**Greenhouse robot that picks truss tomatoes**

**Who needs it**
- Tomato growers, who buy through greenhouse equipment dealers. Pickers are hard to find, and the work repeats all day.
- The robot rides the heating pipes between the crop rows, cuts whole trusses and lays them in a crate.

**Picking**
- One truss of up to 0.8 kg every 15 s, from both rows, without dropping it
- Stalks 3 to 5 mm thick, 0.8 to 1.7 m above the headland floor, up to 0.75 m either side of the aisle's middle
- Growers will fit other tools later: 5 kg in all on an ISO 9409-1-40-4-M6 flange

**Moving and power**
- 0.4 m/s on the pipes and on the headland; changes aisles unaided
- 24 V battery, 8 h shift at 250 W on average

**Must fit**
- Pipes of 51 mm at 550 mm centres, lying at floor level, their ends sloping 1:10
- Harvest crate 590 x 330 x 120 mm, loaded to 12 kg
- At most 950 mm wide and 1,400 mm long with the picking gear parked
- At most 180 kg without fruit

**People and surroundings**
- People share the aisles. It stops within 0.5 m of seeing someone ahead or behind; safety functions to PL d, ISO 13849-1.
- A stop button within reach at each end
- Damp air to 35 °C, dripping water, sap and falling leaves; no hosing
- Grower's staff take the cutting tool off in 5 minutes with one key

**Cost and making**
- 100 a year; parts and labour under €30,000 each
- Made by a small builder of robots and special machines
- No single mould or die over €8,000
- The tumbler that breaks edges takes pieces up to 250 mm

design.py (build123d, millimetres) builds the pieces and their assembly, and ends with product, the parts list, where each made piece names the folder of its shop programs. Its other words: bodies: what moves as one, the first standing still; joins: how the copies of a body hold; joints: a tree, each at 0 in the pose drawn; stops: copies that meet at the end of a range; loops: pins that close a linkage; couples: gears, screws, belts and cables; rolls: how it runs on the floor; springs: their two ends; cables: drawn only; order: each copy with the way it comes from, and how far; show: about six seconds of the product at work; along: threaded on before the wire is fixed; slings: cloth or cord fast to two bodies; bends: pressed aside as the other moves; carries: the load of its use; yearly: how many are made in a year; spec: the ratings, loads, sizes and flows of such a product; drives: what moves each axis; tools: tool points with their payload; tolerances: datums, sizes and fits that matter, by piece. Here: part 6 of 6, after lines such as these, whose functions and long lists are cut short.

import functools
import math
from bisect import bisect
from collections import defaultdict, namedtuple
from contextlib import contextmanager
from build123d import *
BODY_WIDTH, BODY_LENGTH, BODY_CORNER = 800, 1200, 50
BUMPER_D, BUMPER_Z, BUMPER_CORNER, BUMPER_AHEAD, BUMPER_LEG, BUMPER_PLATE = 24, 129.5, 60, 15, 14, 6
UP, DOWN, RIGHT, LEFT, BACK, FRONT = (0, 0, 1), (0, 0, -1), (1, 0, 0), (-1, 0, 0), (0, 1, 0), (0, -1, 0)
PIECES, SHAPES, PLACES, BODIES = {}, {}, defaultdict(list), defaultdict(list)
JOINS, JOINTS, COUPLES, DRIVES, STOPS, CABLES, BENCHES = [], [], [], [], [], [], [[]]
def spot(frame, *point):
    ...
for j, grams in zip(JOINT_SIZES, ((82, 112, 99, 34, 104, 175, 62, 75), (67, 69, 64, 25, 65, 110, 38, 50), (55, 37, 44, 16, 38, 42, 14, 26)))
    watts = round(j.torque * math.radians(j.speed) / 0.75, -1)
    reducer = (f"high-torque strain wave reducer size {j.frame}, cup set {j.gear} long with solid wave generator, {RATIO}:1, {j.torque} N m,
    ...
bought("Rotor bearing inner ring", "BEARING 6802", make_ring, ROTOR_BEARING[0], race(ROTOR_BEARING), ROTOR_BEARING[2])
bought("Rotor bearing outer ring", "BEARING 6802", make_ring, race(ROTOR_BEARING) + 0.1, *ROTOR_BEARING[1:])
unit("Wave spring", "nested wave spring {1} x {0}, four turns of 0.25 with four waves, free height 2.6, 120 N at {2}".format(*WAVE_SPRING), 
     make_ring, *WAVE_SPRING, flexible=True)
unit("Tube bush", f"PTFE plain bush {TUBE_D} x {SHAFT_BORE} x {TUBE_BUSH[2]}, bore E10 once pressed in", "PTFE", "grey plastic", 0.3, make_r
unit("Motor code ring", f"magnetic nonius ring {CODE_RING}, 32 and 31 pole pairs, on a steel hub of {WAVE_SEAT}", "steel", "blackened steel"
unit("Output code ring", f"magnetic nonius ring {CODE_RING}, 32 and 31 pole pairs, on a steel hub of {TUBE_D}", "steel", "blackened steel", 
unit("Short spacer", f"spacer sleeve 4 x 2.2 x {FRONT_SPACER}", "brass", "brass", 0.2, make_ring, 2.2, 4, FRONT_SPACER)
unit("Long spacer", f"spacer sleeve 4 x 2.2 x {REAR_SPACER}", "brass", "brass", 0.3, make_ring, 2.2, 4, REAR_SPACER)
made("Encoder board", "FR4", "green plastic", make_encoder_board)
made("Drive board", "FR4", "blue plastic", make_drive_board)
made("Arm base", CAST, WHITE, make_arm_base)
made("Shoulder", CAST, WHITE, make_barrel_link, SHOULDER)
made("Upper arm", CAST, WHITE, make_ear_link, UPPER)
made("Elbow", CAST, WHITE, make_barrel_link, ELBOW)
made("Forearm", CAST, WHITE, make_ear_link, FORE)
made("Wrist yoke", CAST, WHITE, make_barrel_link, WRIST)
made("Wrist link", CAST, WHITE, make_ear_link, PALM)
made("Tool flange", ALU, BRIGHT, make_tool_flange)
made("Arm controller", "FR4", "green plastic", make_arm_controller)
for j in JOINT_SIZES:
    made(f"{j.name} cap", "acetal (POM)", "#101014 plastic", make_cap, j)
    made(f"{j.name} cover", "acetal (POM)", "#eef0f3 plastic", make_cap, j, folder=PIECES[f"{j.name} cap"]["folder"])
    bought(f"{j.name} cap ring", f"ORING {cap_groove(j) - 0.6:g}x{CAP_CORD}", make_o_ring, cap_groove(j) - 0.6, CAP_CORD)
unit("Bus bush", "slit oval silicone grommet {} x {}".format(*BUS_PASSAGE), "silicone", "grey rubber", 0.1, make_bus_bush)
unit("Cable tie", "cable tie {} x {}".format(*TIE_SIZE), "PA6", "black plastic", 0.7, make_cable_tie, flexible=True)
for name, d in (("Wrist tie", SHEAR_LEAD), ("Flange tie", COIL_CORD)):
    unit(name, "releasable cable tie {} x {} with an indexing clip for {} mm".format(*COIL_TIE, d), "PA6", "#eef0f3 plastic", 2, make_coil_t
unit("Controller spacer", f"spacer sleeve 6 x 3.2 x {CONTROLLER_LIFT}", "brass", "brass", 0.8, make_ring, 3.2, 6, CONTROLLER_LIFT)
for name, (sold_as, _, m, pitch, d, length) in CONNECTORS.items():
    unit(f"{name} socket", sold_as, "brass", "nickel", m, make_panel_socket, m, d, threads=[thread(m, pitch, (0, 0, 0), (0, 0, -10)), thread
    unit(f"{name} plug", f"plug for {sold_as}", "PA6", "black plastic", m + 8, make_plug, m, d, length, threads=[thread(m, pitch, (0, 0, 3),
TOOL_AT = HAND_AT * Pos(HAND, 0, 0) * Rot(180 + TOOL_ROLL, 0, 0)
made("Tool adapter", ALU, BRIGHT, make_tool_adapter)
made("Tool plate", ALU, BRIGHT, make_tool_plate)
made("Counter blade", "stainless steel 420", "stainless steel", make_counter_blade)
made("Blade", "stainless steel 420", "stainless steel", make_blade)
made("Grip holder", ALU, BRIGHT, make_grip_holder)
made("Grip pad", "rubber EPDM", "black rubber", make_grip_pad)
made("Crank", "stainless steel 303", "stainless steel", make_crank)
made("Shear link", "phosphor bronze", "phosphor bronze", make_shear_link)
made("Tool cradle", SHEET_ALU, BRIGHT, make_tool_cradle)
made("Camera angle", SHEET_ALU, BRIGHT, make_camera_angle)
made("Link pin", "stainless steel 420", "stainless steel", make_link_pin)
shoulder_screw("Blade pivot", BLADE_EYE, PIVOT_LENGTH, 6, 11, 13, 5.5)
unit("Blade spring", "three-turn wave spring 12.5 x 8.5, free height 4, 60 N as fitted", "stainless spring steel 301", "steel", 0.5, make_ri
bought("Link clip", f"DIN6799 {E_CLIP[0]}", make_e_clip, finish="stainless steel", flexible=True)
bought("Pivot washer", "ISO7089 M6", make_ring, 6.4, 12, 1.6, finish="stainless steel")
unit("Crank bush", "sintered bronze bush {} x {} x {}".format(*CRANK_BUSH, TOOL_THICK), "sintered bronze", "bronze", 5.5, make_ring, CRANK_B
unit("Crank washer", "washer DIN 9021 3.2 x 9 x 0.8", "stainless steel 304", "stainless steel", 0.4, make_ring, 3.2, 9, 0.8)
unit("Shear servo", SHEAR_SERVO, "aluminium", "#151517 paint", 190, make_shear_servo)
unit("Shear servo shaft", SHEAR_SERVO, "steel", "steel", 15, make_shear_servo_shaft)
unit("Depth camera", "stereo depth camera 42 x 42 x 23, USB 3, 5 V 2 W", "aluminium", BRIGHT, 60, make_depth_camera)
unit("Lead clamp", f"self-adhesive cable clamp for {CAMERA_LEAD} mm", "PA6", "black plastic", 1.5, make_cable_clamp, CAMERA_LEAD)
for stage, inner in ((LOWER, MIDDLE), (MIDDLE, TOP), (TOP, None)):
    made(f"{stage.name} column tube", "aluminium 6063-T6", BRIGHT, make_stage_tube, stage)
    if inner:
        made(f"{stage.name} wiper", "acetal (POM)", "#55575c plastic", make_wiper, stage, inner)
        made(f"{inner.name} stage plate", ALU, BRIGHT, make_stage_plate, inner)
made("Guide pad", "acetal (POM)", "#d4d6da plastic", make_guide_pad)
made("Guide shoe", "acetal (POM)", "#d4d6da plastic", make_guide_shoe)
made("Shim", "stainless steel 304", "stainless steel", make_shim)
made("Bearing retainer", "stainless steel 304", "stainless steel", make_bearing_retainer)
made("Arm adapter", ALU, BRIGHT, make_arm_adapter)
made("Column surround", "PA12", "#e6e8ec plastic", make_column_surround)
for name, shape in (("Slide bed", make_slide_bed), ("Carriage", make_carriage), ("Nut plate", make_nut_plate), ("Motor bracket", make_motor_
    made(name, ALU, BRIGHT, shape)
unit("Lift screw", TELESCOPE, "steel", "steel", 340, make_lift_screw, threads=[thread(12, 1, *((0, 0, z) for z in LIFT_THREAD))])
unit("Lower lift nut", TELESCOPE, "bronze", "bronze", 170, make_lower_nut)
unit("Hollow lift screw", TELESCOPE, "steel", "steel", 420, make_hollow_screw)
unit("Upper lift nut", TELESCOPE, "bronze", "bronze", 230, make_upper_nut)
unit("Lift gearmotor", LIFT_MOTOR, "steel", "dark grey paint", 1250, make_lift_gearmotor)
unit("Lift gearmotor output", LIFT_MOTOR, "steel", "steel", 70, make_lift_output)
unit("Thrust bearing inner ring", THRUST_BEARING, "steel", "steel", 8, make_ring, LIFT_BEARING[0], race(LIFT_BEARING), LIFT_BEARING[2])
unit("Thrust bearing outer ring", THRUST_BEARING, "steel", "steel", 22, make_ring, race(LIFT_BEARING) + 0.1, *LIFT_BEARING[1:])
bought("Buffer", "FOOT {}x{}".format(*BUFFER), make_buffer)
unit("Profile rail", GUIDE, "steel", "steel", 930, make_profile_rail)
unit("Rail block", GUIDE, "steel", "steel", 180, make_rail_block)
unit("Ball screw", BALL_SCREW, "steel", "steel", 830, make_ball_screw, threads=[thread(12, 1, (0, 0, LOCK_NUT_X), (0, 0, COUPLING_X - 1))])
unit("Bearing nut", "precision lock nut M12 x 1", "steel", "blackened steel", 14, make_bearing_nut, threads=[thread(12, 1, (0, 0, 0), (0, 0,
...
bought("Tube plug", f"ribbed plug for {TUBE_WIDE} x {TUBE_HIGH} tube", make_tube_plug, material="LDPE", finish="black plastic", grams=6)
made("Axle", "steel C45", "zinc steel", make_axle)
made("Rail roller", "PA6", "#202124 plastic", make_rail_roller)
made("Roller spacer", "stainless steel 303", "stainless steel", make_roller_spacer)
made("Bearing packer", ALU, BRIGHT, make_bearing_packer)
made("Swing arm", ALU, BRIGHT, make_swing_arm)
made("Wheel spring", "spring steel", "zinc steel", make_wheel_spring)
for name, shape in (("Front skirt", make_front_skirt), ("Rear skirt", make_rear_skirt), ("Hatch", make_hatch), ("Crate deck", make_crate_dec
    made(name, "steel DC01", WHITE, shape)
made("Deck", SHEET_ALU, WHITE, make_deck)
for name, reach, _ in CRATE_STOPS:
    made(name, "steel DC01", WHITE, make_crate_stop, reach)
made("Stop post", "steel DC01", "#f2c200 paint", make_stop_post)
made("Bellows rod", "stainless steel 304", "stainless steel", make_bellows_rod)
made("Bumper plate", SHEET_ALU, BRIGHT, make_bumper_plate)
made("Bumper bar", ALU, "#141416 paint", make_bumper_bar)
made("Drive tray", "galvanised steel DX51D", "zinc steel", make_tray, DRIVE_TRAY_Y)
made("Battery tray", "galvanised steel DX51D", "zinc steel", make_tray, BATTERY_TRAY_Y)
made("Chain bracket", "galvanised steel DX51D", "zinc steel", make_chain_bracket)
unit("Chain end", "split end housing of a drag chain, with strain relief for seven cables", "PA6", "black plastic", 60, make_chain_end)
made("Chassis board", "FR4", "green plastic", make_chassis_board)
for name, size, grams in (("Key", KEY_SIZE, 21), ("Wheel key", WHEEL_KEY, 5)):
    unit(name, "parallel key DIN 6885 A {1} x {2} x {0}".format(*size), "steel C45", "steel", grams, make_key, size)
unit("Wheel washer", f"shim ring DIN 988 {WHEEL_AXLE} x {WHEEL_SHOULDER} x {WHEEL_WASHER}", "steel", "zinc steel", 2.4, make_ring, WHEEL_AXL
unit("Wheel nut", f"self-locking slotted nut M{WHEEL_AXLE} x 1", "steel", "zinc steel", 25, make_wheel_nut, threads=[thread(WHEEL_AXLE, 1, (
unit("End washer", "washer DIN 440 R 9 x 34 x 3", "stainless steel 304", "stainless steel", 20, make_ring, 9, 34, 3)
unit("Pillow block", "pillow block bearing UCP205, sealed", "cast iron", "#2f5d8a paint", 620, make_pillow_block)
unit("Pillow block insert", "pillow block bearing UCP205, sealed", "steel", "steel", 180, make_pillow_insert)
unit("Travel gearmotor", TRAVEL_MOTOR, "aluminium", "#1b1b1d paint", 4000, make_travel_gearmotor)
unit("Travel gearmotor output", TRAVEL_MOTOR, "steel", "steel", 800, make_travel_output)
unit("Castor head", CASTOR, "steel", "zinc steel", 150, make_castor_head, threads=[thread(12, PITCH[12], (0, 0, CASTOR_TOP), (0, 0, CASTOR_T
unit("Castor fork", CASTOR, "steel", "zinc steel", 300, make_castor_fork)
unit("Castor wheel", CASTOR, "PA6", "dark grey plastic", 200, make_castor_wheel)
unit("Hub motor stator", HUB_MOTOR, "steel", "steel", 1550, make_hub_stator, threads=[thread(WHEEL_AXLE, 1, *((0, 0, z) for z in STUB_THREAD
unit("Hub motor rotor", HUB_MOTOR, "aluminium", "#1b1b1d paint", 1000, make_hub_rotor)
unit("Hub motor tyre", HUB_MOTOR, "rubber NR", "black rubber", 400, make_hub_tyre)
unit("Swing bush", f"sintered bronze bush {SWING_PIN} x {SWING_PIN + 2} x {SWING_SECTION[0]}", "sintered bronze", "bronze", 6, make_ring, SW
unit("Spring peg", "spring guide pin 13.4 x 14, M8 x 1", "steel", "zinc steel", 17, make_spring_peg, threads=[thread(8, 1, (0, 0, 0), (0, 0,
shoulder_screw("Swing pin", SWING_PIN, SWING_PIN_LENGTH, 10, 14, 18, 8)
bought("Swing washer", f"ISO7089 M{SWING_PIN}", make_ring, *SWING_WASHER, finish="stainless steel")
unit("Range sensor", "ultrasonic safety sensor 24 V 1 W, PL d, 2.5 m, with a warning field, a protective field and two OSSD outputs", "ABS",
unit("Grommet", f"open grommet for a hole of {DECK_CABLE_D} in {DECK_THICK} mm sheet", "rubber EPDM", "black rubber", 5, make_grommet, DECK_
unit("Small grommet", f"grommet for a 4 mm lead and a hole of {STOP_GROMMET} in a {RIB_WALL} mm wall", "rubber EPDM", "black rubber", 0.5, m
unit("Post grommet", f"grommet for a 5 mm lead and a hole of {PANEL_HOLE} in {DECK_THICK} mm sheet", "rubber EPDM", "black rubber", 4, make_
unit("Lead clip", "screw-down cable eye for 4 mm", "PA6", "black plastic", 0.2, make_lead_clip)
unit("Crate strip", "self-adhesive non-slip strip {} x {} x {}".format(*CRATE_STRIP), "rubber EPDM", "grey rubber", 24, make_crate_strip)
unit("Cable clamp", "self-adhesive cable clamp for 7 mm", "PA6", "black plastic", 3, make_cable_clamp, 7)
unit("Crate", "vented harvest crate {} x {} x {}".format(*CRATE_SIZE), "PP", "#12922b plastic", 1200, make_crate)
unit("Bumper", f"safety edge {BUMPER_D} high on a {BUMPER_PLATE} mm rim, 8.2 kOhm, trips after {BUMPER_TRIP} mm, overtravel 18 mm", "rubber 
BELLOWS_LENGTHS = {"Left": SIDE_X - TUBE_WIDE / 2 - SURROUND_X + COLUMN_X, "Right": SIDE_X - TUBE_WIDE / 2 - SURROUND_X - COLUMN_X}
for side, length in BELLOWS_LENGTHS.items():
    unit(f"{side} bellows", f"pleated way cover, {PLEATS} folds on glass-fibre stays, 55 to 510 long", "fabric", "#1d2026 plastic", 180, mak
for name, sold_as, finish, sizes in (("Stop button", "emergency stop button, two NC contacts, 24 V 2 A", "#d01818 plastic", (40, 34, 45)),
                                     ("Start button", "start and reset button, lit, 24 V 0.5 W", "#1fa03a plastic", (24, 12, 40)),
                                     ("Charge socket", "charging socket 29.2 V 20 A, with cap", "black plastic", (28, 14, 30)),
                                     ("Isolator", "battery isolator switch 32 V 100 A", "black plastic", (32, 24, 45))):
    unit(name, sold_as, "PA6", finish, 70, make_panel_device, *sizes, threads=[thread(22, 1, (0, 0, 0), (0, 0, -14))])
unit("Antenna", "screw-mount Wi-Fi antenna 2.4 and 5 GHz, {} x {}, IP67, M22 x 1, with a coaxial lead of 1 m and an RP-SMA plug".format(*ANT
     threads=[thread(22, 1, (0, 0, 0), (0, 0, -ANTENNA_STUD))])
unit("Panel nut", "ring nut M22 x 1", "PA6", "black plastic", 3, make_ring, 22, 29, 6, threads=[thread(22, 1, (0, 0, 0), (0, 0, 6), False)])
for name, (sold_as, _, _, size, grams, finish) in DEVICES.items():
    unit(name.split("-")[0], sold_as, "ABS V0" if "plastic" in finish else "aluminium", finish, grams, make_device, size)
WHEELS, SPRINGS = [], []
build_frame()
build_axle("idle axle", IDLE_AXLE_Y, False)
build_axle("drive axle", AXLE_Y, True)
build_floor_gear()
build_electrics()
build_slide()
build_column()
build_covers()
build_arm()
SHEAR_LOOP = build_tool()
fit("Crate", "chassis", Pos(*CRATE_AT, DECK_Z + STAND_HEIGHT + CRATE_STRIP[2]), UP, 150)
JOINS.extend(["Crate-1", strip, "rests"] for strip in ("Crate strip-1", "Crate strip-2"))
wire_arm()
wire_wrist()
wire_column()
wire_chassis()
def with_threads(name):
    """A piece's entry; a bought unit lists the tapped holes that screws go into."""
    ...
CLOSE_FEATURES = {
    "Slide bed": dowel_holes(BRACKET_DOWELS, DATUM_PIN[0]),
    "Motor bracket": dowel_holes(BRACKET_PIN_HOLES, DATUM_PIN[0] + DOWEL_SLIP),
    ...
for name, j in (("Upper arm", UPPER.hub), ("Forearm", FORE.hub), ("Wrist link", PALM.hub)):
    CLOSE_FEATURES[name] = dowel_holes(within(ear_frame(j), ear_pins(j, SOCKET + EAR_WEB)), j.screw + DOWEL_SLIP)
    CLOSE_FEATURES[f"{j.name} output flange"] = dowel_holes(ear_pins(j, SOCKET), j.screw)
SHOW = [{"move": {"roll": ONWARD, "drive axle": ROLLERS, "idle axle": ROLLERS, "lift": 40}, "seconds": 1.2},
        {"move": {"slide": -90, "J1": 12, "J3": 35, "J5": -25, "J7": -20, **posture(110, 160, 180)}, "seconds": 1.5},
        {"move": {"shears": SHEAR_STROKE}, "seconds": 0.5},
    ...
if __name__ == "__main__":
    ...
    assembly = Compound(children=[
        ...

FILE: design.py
        *[place * SHAPES["Button screw M4x25"]() for place in PLACES["Button screw M4x25"]],  # Button screw M4x25
        *[place * SHAPES["Middle column tube"]() for place in PLACES["Middle column tube"]],  # Middle column tube
        *[place * SHAPES["Guide shoe"]() for place in PLACES["Guide shoe"]],  # Guide shoe
        *[place * SHAPES["Middle wiper"]() for place in PLACES["Middle wiper"]],  # Middle wiper
        *[place * SHAPES["Lower column tube"]() for place in PLACES["Lower column tube"]],  # Lower column tube
        *[place * SHAPES["Carriage"]() for place in PLACES["Carriage"]],  # Carriage
        *[place * SHAPES["Thrust bearing inner ring"]() for place in PLACES["Thrust bearing inner ring"]],  # Thrust bearing inner ring
        *[place * SHAPES["Thrust bearing outer ring"]() for place in PLACES["Thrust bearing outer ring"]],  # Thrust bearing outer ring
        *[place * SHAPES["Bearing retainer"]() for place in PLACES["Bearing retainer"]],  # Bearing retainer
        *[place * SHAPES["Cap screw M4x25"]() for place in PLACES["Cap screw M4x25"]],  # Cap screw M4x25
        *[place * SHAPES["Lift gearmotor"]() for place in PLACES["Lift gearmotor"]],  # Lift gearmotor
        *[place * SHAPES["Lift gearmotor output"]() for place in PLACES["Lift gearmotor output"]],  # Lift gearmotor output
        *[place * SHAPES["Lower wiper"]() for place in PLACES["Lower wiper"]],  # Lower wiper
        *[place * SHAPES["Cap screw M4x14"]() for place in PLACES["Cap screw M4x14"]],  # Cap screw M4x14
        *[place * SHAPES["Chain end"]() for place in PLACES["Chain end"]],  # Chain end
        *[place * SHAPES["Cap screw M4x35"]() for place in PLACES["Cap screw M4x35"]],  # Cap screw M4x35
        *[place * SHAPES["Chain bracket"]() for place in PLACES["Chain bracket"]],  # Chain bracket
        *[place * SHAPES["Column surround"]() for place in PLACES["Column surround"]],  # Column surround
        *[place * SHAPES["Cap screw M4x10"]() for place in PLACES["Cap screw M4x10"]],  # Cap screw M4x10
        *[place * SHAPES["Lead clip"]() for place in PLACES["Lead clip"]],  # Lead clip
        *[place * SHAPES["Tapping screw 2.9x9.5"]() for place in PLACES["Tapping screw 2.9x9.5"]],  # Tapping screw 2.9x9.5
        *[place * SHAPES["Bellows rod"]() for place in PLACES["Bellows rod"]],  # Bellows rod
        *[place * SHAPES["Left bellows"]() for place in PLACES["Left bellows"]],  # Left bellows
        *[place * SHAPES["Right bellows"]() for place in PLACES["Right bellows"]],  # Right bellows
        *[place * SHAPES["Front skirt"]() for place in PLACES["Front skirt"]],  # Front skirt
        *[place * SHAPES["Button screw M5x12"]() for place in PLACES["Button screw M5x12"]],  # Button screw M5x12
        *[place * SHAPES["Rear skirt"]() for place in PLACES["Rear skirt"]],  # Rear skirt
        *[place * SHAPES["Start button"]() for place in PLACES["Start button"]],  # Start button
        *[place * SHAPES["Panel nut"]() for place in PLACES["Panel nut"]],  # Panel nut
        *[place * SHAPES["Charge socket"]() for place in PLACES["Charge socket"]],  # Charge socket
        *[place * SHAPES["Button screw M3x10"]() for place in PLACES["Button screw M3x10"]],  # Button screw M3x10
        *[place * SHAPES["Lock nut M3"]() for place in PLACES["Lock nut M3"]],  # Lock nut M3
        *[place * SHAPES["Hatch"]() for place in PLACES["Hatch"]],  # Hatch
        *[place * SHAPES["Button screw M4x6"]() for place in PLACES["Button screw M4x6"]],  # Button screw M4x6
        *[place * SHAPES["Bumper bar"]() for place in PLACES["Bumper bar"]],  # Bumper bar
        *[place * SHAPES["Bumper plate"]() for place in PLACES["Bumper plate"]],  # Bumper plate
        *[place * SHAPES["Cap screw M6x35"]() for place in PLACES["Cap screw M6x35"]],  # Cap screw M6x35
        *[place * SHAPES["Bumper"]() for place in PLACES["Bumper"]],  # Bumper
        *[place * SHAPES["Crate deck"]() for place in PLACES["Crate deck"]],  # Crate deck
        *[place * SHAPES["Crate strip"]() for place in PLACES["Crate strip"]],  # Crate strip
        *[place * SHAPES["Crate stop"]() for place in PLACES["Crate stop"]],  # Crate stop
        *[place * SHAPES["Front crate bracket"]() for place in PLACES["Front crate bracket"]],  # Front crate bracket
        *[place * SHAPES["Side crate bracket"]() for place in PLACES["Side crate bracket"]],  # Side crate bracket
        *[place * SHAPES["Isolator"]() for place in PLACES["Isolator"]],  # Isolator
        *[place * SHAPES["Deck"]() for place in PLACES["Deck"]],  # Deck
        *[place * SHAPES["Grommet"]() for place in PLACES["Grommet"]],  # Grommet
        *[place * SHAPES["Post grommet"]() for place in PLACES["Post grommet"]],  # Post grommet
        *[place * SHAPES["Stop post"]() for place in PLACES["Stop post"]],  # Stop post
        *[place * SHAPES["Button screw M5x16"]() for place in PLACES["Button screw M5x16"]],  # Button screw M5x16
        *[place * SHAPES["Stop button"]() for place in PLACES["Stop button"]],  # Stop button
        *[place * SHAPES["Antenna"]() for place in PLACES["Antenna"]],  # Antenna
        *[place * SHAPES["Lock nut M5"]() for place in PLACES["Lock nut M5"]],  # Lock nut M5
        *[place * SHAPES["Small grommet"]() for place in PLACES["Small grommet"]],  # Small grommet
        *[place * SHAPES["Lead clamp"]() for place in PLACES["Lead clamp"]],  # Lead clamp
        *[place * SHAPES["Arm adapter"]() for place in PLACES["Arm adapter"]],  # Arm adapter
        *[place * SHAPES["Dowel 6x16"]() for place in PLACES["Dowel 6x16"]],  # Dowel 6x16
        *[place * SHAPES["Cap screw M4x20"]() for place in PLACES["Cap screw M4x20"]],  # Cap screw M4x20
        *[place * SHAPES["Arm base"]() for place in PLACES["Arm base"]],  # Arm base
        *[place * SHAPES["Cap screw M6x20"]() for place in PLACES["Cap screw M6x20"]],  # Cap screw M6x20
        *[place * SHAPES["Arm controller"]() for place in PLACES["Arm controller"]],  # Arm controller
        *[place * SHAPES["Cap screw M3x12"]() for place in PLACES["Cap screw M3x12"]],  # Cap screw M3x12
        *[place * SHAPES["Power socket"]() for place in PLACES["Power socket"]],  # Power socket
        *[place * SHAPES["Power plug"]() for place in PLACES["Power plug"]],  # Power plug
        *[place * SHAPES["Network socket"]() for place in PLACES["Network socket"]],  # Network socket

        *[place * SHAPES["Network plug"]() for place in PLACES["Network plug"]],  # Network plug
        *[place * SHAPES["Safety socket"]() for place in PLACES["Safety socket"]],  # Safety socket
        *[place * SHAPES["Safety plug"]() for place in PLACES["Safety plug"]],  # Safety plug
        *[place * SHAPES["Large joint housing"]() for place in PLACES["Large joint housing"]],  # Large joint housing
        *[place * SHAPES["Large stator"]() for place in PLACES["Large stator"]],  # Large stator
        *[place * SHAPES["Large rotor shaft"]() for place in PLACES["Large rotor shaft"]],  # Large rotor shaft
        *[place * SHAPES["Large rotor"]() for place in PLACES["Large rotor"]],  # Large rotor
        *[place * SHAPES["Rotor bearing inner ring"]() for place in PLACES["Rotor bearing inner ring"]],  # Rotor bearing inner ring
        *[place * SHAPES["Rotor bearing outer ring"]() for place in PLACES["Rotor bearing outer ring"]],  # Rotor bearing outer ring
        *[place * SHAPES["Tube bush"]() for place in PLACES["Tube bush"]],  # Tube bush
        *[place * SHAPES["Large brake magnet"]() for place in PLACES["Large brake magnet"]],  # Large brake magnet
        *[place * SHAPES["Large brake hub"]() for place in PLACES["Large brake hub"]],  # Large brake hub
        *[place * SHAPES["Large brake disc"]() for place in PLACES["Large brake disc"]],  # Large brake disc
        *[place * SHAPES["Wave spring"]() for place in PLACES["Wave spring"]],  # Wave spring
        *[place * SHAPES["Large rear carrier"]() for place in PLACES["Large rear carrier"]],  # Large rear carrier
        *[place * SHAPES["Cap screw M2x6"]() for place in PLACES["Cap screw M2x6"]],  # Cap screw M2x6
        *[place * SHAPES["Large wave generator"]() for place in PLACES["Large wave generator"]],  # Large wave generator
        *[place * SHAPES["Large inner seal"]() for place in PLACES["Large inner seal"]],  # Large inner seal
        *[place * SHAPES["Large circular spline"]() for place in PLACES["Large circular spline"]],  # Large circular spline
        *[place * SHAPES["Large gear housing"]() for place in PLACES["Large gear housing"]],  # Large gear housing
        *[place * SHAPES["Large flexspline"]() for place in PLACES["Large flexspline"]],  # Large flexspline
        *[place * SHAPES["Large output bearing inner ring"]() for place in PLACES["Large output bearing inner ring"]],  # Large output bearing inner ring
        *[place * SHAPES["Large output bearing outer ring"]() for place in PLACES["Large output bearing outer ring"]],  # Large output bearing outer ring
        *[place * SHAPES["Large output seal"]() for place in PLACES["Large output seal"]],  # Large output seal
        *[place * SHAPES["High-tensile screw M2.5x40"]() for place in PLACES["High-tensile screw M2.5x40"]],  # High-tensile screw M2.5x40
        *[place * SHAPES["Large output flange"]() for place in PLACES["Large output flange"]],  # Large output flange
        *[place * SHAPES["Large output tube"]() for place in PLACES["Large output tube"]],  # Large output tube
        *[place * SHAPES["High-tensile screw M4x10"]() for place in PLACES["High-tensile screw M4x10"]],  # High-tensile screw M4x10
        *[place * SHAPES["Motor code ring"]() for place in PLACES["Motor code ring"]],  # Motor code ring
        *[place * SHAPES["Short spacer"]() for place in PLACES["Short spacer"]],  # Short spacer
        *[place * SHAPES["Encoder board"]() for place in PLACES["Encoder board"]],  # Encoder board
        *[place * SHAPES["Output code ring"]() for place in PLACES["Output code ring"]],  # Output code ring
        *[place * SHAPES["Long spacer"]() for place in PLACES["Long spacer"]],  # Long spacer
        *[place * SHAPES["Drive board"]() for place in PLACES["Drive board"]],  # Drive board
        *[place * SHAPES["Cap screw M2x12"]() for place in PLACES["Cap screw M2x12"]],  # Cap screw M2x12
        *[place * SHAPES["Countersunk screw M3x8"]() for place in PLACES["Countersunk screw M3x8"]],  # Countersunk screw M3x8
        *[place * SHAPES["Large band"]() for place in PLACES["Large band"]],  # Large band
        *[place * SHAPES["Shoulder"]() for place in PLACES["Shoulder"]],  # Shoulder
        *[place * SHAPES["Set screw M3x5"]() for place in PLACES["Set screw M3x5"]],  # Set screw M3x5
        *[place * SHAPES["Large cover"]() for place in PLACES["Large cover"]],  # Large cover
        *[place * SHAPES["Large cap ring"]() for place in PLACES["Large cap ring"]],  # Large cap ring
        *[place * SHAPES["Dowel 4x10"]() for place in PLACES["Dowel 4x10"]],  # Dowel 4x10
        *[place * SHAPES["Upper arm"]() for place in PLACES["Upper arm"]],  # Upper arm
        *[place * SHAPES["Bus bush"]() for place in PLACES["Bus bush"]],  # Bus bush
        *[place * SHAPES["Medium joint housing"]() for place in PLACES["Medium joint housing"]],  # Medium joint housing
        *[place * SHAPES["Medium stator"]() for place in PLACES["Medium stator"]],  # Medium stator
        *[place * SHAPES["Medium rotor shaft"]() for place in PLACES["Medium rotor shaft"]],  # Medium rotor shaft
        *[place * SHAPES["Medium rotor"]() for place in PLACES["Medium rotor"]],  # Medium rotor
        *[place * SHAPES["Medium brake magnet"]() for place in PLACES["Medium brake magnet"]],  # Medium brake magnet
        *[place * SHAPES["Medium brake hub"]() for place in PLACES["Medium brake hub"]],  # Medium brake hub
        *[place * SHAPES["Medium brake disc"]() for place in PLACES["Medium brake disc"]],  # Medium brake disc
        *[place * SHAPES["Medium rear carrier"]() for place in PLACES["Medium rear carrier"]],  # Medium rear carrier
        *[place * SHAPES["Medium wave generator"]() for place in PLACES["Medium wave generator"]],  # Medium wave generator
        *[place * SHAPES["Medium inner seal"]() for place in PLACES["Medium inner seal"]],  # Medium inner seal
        *[place * SHAPES["Medium circular spline"]() for place in PLACES["Medium circular spline"]],  # Medium circular spline
        *[place * SHAPES["Medium gear housing"]() for place in PLACES["Medium gear housing"]],  # Medium gear housing
        *[place * SHAPES["Medium flexspline"]() for place in PLACES["Medium flexspline"]],  # Medium flexspline
        *[place * SHAPES["Medium output bearing inner ring"]() for place in PLACES["Medium output bearing inner ring"]],  # Medium output bearing inner ring
        *[place * SHAPES["Medium output bearing outer ring"]() for place in PLACES["Medium output bearing outer ring"]],  # Medium output bearing outer ring
        *[place * SHAPES["Medium output seal"]() for place in PLACES["Medium output seal"]],  # Medium output seal
        *[place * SHAPES["High-tensile screw M2.5x35"]() for place in PLACES["High-tensile screw M2.5x35"]],  # High-tensile screw M2.5x35
        *[place * SHAPES["Medium output flange"]() for place in PLACES["Medium output flange"]],  # Medium output flange
        *[place * SHAPES["Medium output tube"]() for place in PLACES["Medium output tube"]],  # Medium output tube
        *[place * SHAPES["Medium band"]() for place in PLACES["Medium band"]],  # Medium band
        *[place * SHAPES["Large cap"]() for place in PLACES["Large cap"]],  # Large cap
        *[place * SHAPES["Elbow"]() for place in PLACES["Elbow"]],  # Elbow
        *[place * SHAPES["Medium cover"]() for place in PLACES["Medium cover"]],  # Medium cover
        *[place * SHAPES["Medium cap ring"]() for place in PLACES["Medium cap ring"]],  # Medium cap ring
        *[place * SHAPES["Forearm"]() for place in PLACES["Forearm"]],  # Forearm
        *[place * SHAPES["Small joint housing"]() for place in PLACES["Small joint housing"]],  # Small joint housing
        *[place * SHAPES["Small stator"]() for place in PLACES["Small stator"]],  # Small stator
        *[place * SHAPES["Small rotor shaft"]() for place in PLACES["Small rotor shaft"]],  # Small rotor shaft
        *[place * SHAPES["Small rotor"]() for place in PLACES["Small rotor"]],  # Small rotor
        *[place * SHAPES["Small brake magnet"]() for place in PLACES["Small brake magnet"]],  # Small brake magnet
        *[place * SHAPES["Small brake hub"]() for place in PLACES["Small brake hub"]],  # Small brake hub
        *[place * SHAPES["Small brake disc"]() for place in PLACES["Small brake disc"]],  # Small brake disc
        *[place * SHAPES["Small rear carrier"]() for place in PLACES["Small rear carrier"]],  # Small rear carrier
        *[place * SHAPES["Small wave generator"]() for place in PLACES["Small wave generator"]],  # Small wave generator
        *[place * SHAPES["Small inner seal"]() for place in PLACES["Small inner seal"]],  # Small inner seal
        *[place * SHAPES["Small circular spline"]() for place in PLACES["Small circular spline"]],  # Small circular spline
        *[place * SHAPES["Small gear housing"]() for place in PLACES["Small gear housing"]],  # Small gear housing
        *[place * SHAPES["Small flexspline"]() for place in PLACES["Small flexspline"]],  # Small flexspline
        *[place * SHAPES["Small output bearing inner ring"]() for place in PLACES["Small output bearing inner ring"]],  # Small output bearing inner ring
        *[place * SHAPES["Small output bearing outer ring"]() for place in PLACES["Small output bearing outer ring"]],  # Small output bearing outer ring
        *[place * SHAPES["Small output seal"]() for place in PLACES["Small output seal"]],  # Small output seal
        *[place * SHAPES["Small output flange"]() for place in PLACES["Small output flange"]],  # Small output flange
        *[place * SHAPES["Small output tube"]() for place in PLACES["Small output tube"]],  # Small output tube
        *[place * SHAPES["High-tensile screw M3x10"]() for place in PLACES["High-tensile screw M3x10"]],  # High-tensile screw M3x10
        *[place * SHAPES["Small band"]() for place in PLACES["Small band"]],  # Small band
        *[place * SHAPES["Medium cap"]() for place in PLACES["Medium cap"]],  # Medium cap
        *[place * SHAPES["Wrist yoke"]() for place in PLACES["Wrist yoke"]],  # Wrist yoke
        *[place * SHAPES["Small cover"]() for place in PLACES["Small cover"]],  # Small cover
        *[place * SHAPES["Small cap ring"]() for place in PLACES["Small cap ring"]],  # Small cap ring
        *[place * SHAPES["Dowel 3x10"]() for place in PLACES["Dowel 3x10"]],  # Dowel 3x10
        *[place * SHAPES["Wrist link"]() for place in PLACES["Wrist link"]],  # Wrist link
        *[place * SHAPES["Small cap"]() for place in PLACES["Small cap"]],  # Small cap
        *[place * SHAPES["Tool flange"]() for place in PLACES["Tool flange"]],  # Tool flange
        *[place * SHAPES["Cable tie"]() for place in PLACES["Cable tie"]],  # Cable tie
        *[place * SHAPES["Tool adapter"]() for place in PLACES["Tool adapter"]],  # Tool adapter
        *[place * SHAPES["Dowel 6x12"]() for place in PLACES["Dowel 6x12"]],  # Dowel 6x12
        *[place * SHAPES["Dowel 4x16"]() for place in PLACES["Dowel 4x16"]],  # Dowel 4x16
        *[place * SHAPES["Tool plate"]() for place in PLACES["Tool plate"]],  # Tool plate
        *[place * SHAPES["Crank bush"]() for place in PLACES["Crank bush"]],  # Crank bush
        *[place * SHAPES["Shear servo"]() for place in PLACES["Shear servo"]],  # Shear servo
        *[place * SHAPES["Shear servo shaft"]() for place in PLACES["Shear servo shaft"]],  # Shear servo shaft
        *[place * SHAPES["Button screw M3x6"]() for place in PLACES["Button screw M3x6"]],  # Button screw M3x6
        *[place * SHAPES["Countersunk screw M3x14"]() for place in PLACES["Countersunk screw M3x14"]],  # Countersunk screw M3x14
        *[place * SHAPES["Counter blade"]() for place in PLACES["Counter blade"]],  # Counter blade
        *[place * SHAPES["Countersunk screw M3x10"]() for place in PLACES["Countersunk screw M3x10"]],  # Countersunk screw M3x10
        *[place * SHAPES["Crank"]() for place in PLACES["Crank"]],  # Crank
        *[place * SHAPES["Link pin"]() for place in PLACES["Link pin"]],  # Link pin
        *[place * SHAPES["Crank washer"]() for place in PLACES["Crank washer"]],  # Crank washer
        *[place * SHAPES["Button screw M3x8"]() for place in PLACES["Button screw M3x8"]],  # Button screw M3x8
        *[place * SHAPES["Blade"]() for place in PLACES["Blade"]],  # Blade
        *[place * SHAPES["Grip holder"]() for place in PLACES["Grip holder"]],  # Grip holder
        *[place * SHAPES["Grip pad"]() for place in PLACES["Grip pad"]],  # Grip pad
        *[place * SHAPES["Shear link"]() for place in PLACES["Shear link"]],  # Shear link
        *[place * SHAPES["Link clip"]() for place in PLACES["Link clip"]],  # Link clip
        *[place * SHAPES["Blade spring"]() for place in PLACES["Blade spring"]],  # Blade spring
        *[place * SHAPES["Blade pivot"]() for place in PLACES["Blade pivot"]],  # Blade pivot
        *[place * SHAPES["Pivot washer"]() for place in PLACES["Pivot washer"]],  # Pivot washer
        *[place * SHAPES["Lock nut M6"]() for place in PLACES["Lock nut M6"]],  # Lock nut M6
        *[place * SHAPES["Tool cradle"]() for place in PLACES["Tool cradle"]],  # Tool cradle
        *[place * SHAPES["Camera angle"]() for place in PLACES["Camera angle"]],  # Camera angle
        *[place * SHAPES["Depth camera"]() for place in PLACES["Depth camera"]],  # Depth camera
        *[place * SHAPES["Countersunk screw M5x16"]() for place in PLACES["Countersunk screw M5x16"]],  # Countersunk screw M5x16
        *[place * SHAPES["Wrist tie"]() for place in PLACES["Wrist tie"]],  # Wrist tie
        *[place * SHAPES["Flange tie"]() for place in PLACES["Flange tie"]],  # Flange tie
        *[place * SHAPES["Crate"]() for place in PLACES["Crate"]],  # Crate
    ])

product = {
    "name": "Rail-riding truss tomato picking robot",
    "yearly": 100,
    "pieces": {name: with_threads(name) for name in PLACES},
    "bodies": dict(BODIES),
    "joins": JOINS,
    "joints": JOINTS,
    "stops": STOPS,
    "loops": [SHEAR_LOOP],
    "couples": COUPLES,
    "drives": DRIVES,
    "springs": SPRINGS,
    "tolerances": {name: {"features": features} for name, features in CLOSE_FEATURES.items()},
    "bends": [["Grip pad-1", "Tool plate-1"]],
    "slings": [[f"{side} bellows-1", "carriage", "chassis"] for side in BELLOWS_LENGTHS],
    "rolls": {"along": list(BACK), "wheels": WHEELS},
    # The arm's rated load; the shears and the camera are 0.7 kg of it.
    "tools": [{"on": "Tool flange-1", "at": spot(TOOL_AT, 0, 0, 0), "payload_kg": 5}],
    # Supply rails
    #   25.6 V live (29.2 V on charge), 80 A: battery > main fuse > isolator > fuse block; feeds the safety relay with its sensors, the chassis board (3 A) and the computer's converter.
    #   25.6 V switched, 80 A: the same through two contactors in series; feeds the travel (25 A), slide (12 A), lift (10 A) and wheel (30 A) drives and the arm's converter (25 A).
    #     The first closes without current. The precharge unit, across the second, then fills the capacitors with 20 A at most, and the second closes 0.5 s later on about 1 V.
    #   48 V, 12 A: arm converter > drag chain > power plug > 12 A fuse on the arm controller > the bus through the output tubes to the seven drive boards.
    #     The bus has two 0.5 mm2 wires and two 6.5 A contacts a pole. A large joint takes 4.6 A rated and 9.4 A at peak, a medium one 3.3 and 6.7, a small one 1 and 2;
    #     lifting the payload with J2 and J4 at full speed takes 6.4 A. The controller plans its moves within the 12 A.
    #   12 V, 8 A: computer converter > vision computer, which gives the depth camera 5 V by USB.  5 V and 3.3 V are made on each board.
    # Loads and sensors
    #   J1 to J7: motor (red lead) and brake (grey lead) on the joint's drive board; both code rings are read by its encoder board, on a ribbon.
    #     The board measures each phase's current both ways, and the bus's voltage.
    #     The arm's CAN pair runs in the bus, with 120 Ohm on the controller and, by a solder jumper, on J7's board.
    #   Travel and slide servos: motor with brake, and encoder, by two orange cables each from their drives.  Lift: motor, brake, absolute encoder and both its switches by one, through the drag chain.
    #   Hub motors: motor, brake and encoder by one orange cable each from the wheel drive.  The drives hang on the violet CAN line from the computer, by way of the safety relay and the chassis board.
    #   Shear servo: 24 V and CAN from the chassis board, which switches it with the safety relay, by the cable that winds round the arm,
    #     and across J7 by a coiled cord of 2 x 0.25 mm2 and a pair. The controller works the shears only with J7 within a quarter turn of its zero, where the camera's lead hangs clear of them.
    #   The slide's limit switches: inputs of the chassis board.  The arm controller has Ethernet from the computer.
    #   Wi-Fi: a coaxial lead from the computer to the antenna on the deck.
    # Stopping
    #   Both stop buttons, bumpers and range sensors: two channels of the safety relay; the start button resets it, if both contactors' mirror contacts are shut.
    #   The relay drops both contactors, and by a yellow cable to each of the four drives opens their two torque-off inputs, which also closes their brakes.
    #   Two more of its contacts reach the arm by the safety cable, through the drag chain and the safety plug, and go on in the bus: RELEASE, 48 V 0.45 A,
    #     is the only feed of the seven brakes and frees the bridges; RUN wakes the gate drivers. So the arm stops without software, whatever a joint feeds into its bus.
    #   From 0.5 m/s on the pipes the robot stops in 180 mm, within the sensors' protective field of 500. In their warning field, 1,500 long, the relay sets the creep input
    #     of the travel and wheel drives, and tells the computer by CAN. The yellow cables bring those drives' encoder signals back, and it trips if they show over 0.1 m/s after 1 s.
    #   From 0.1 m/s, its speed also at the row's end, the robot stops in 10 mm; the bumper trips after 3 and gives 18 more.
    "cables": CABLES,
    "order": BENCHES[0],
    "show": SHOW,
    "carries": [{"on": ["Crate-1"], "newtons": 120}],
    "spec": {"grams": 156000, "size": [BODY_WIDTH + BUMPER_D, None, 1455], "volts": 24, "watts": 250, "run_hours": 8},
}
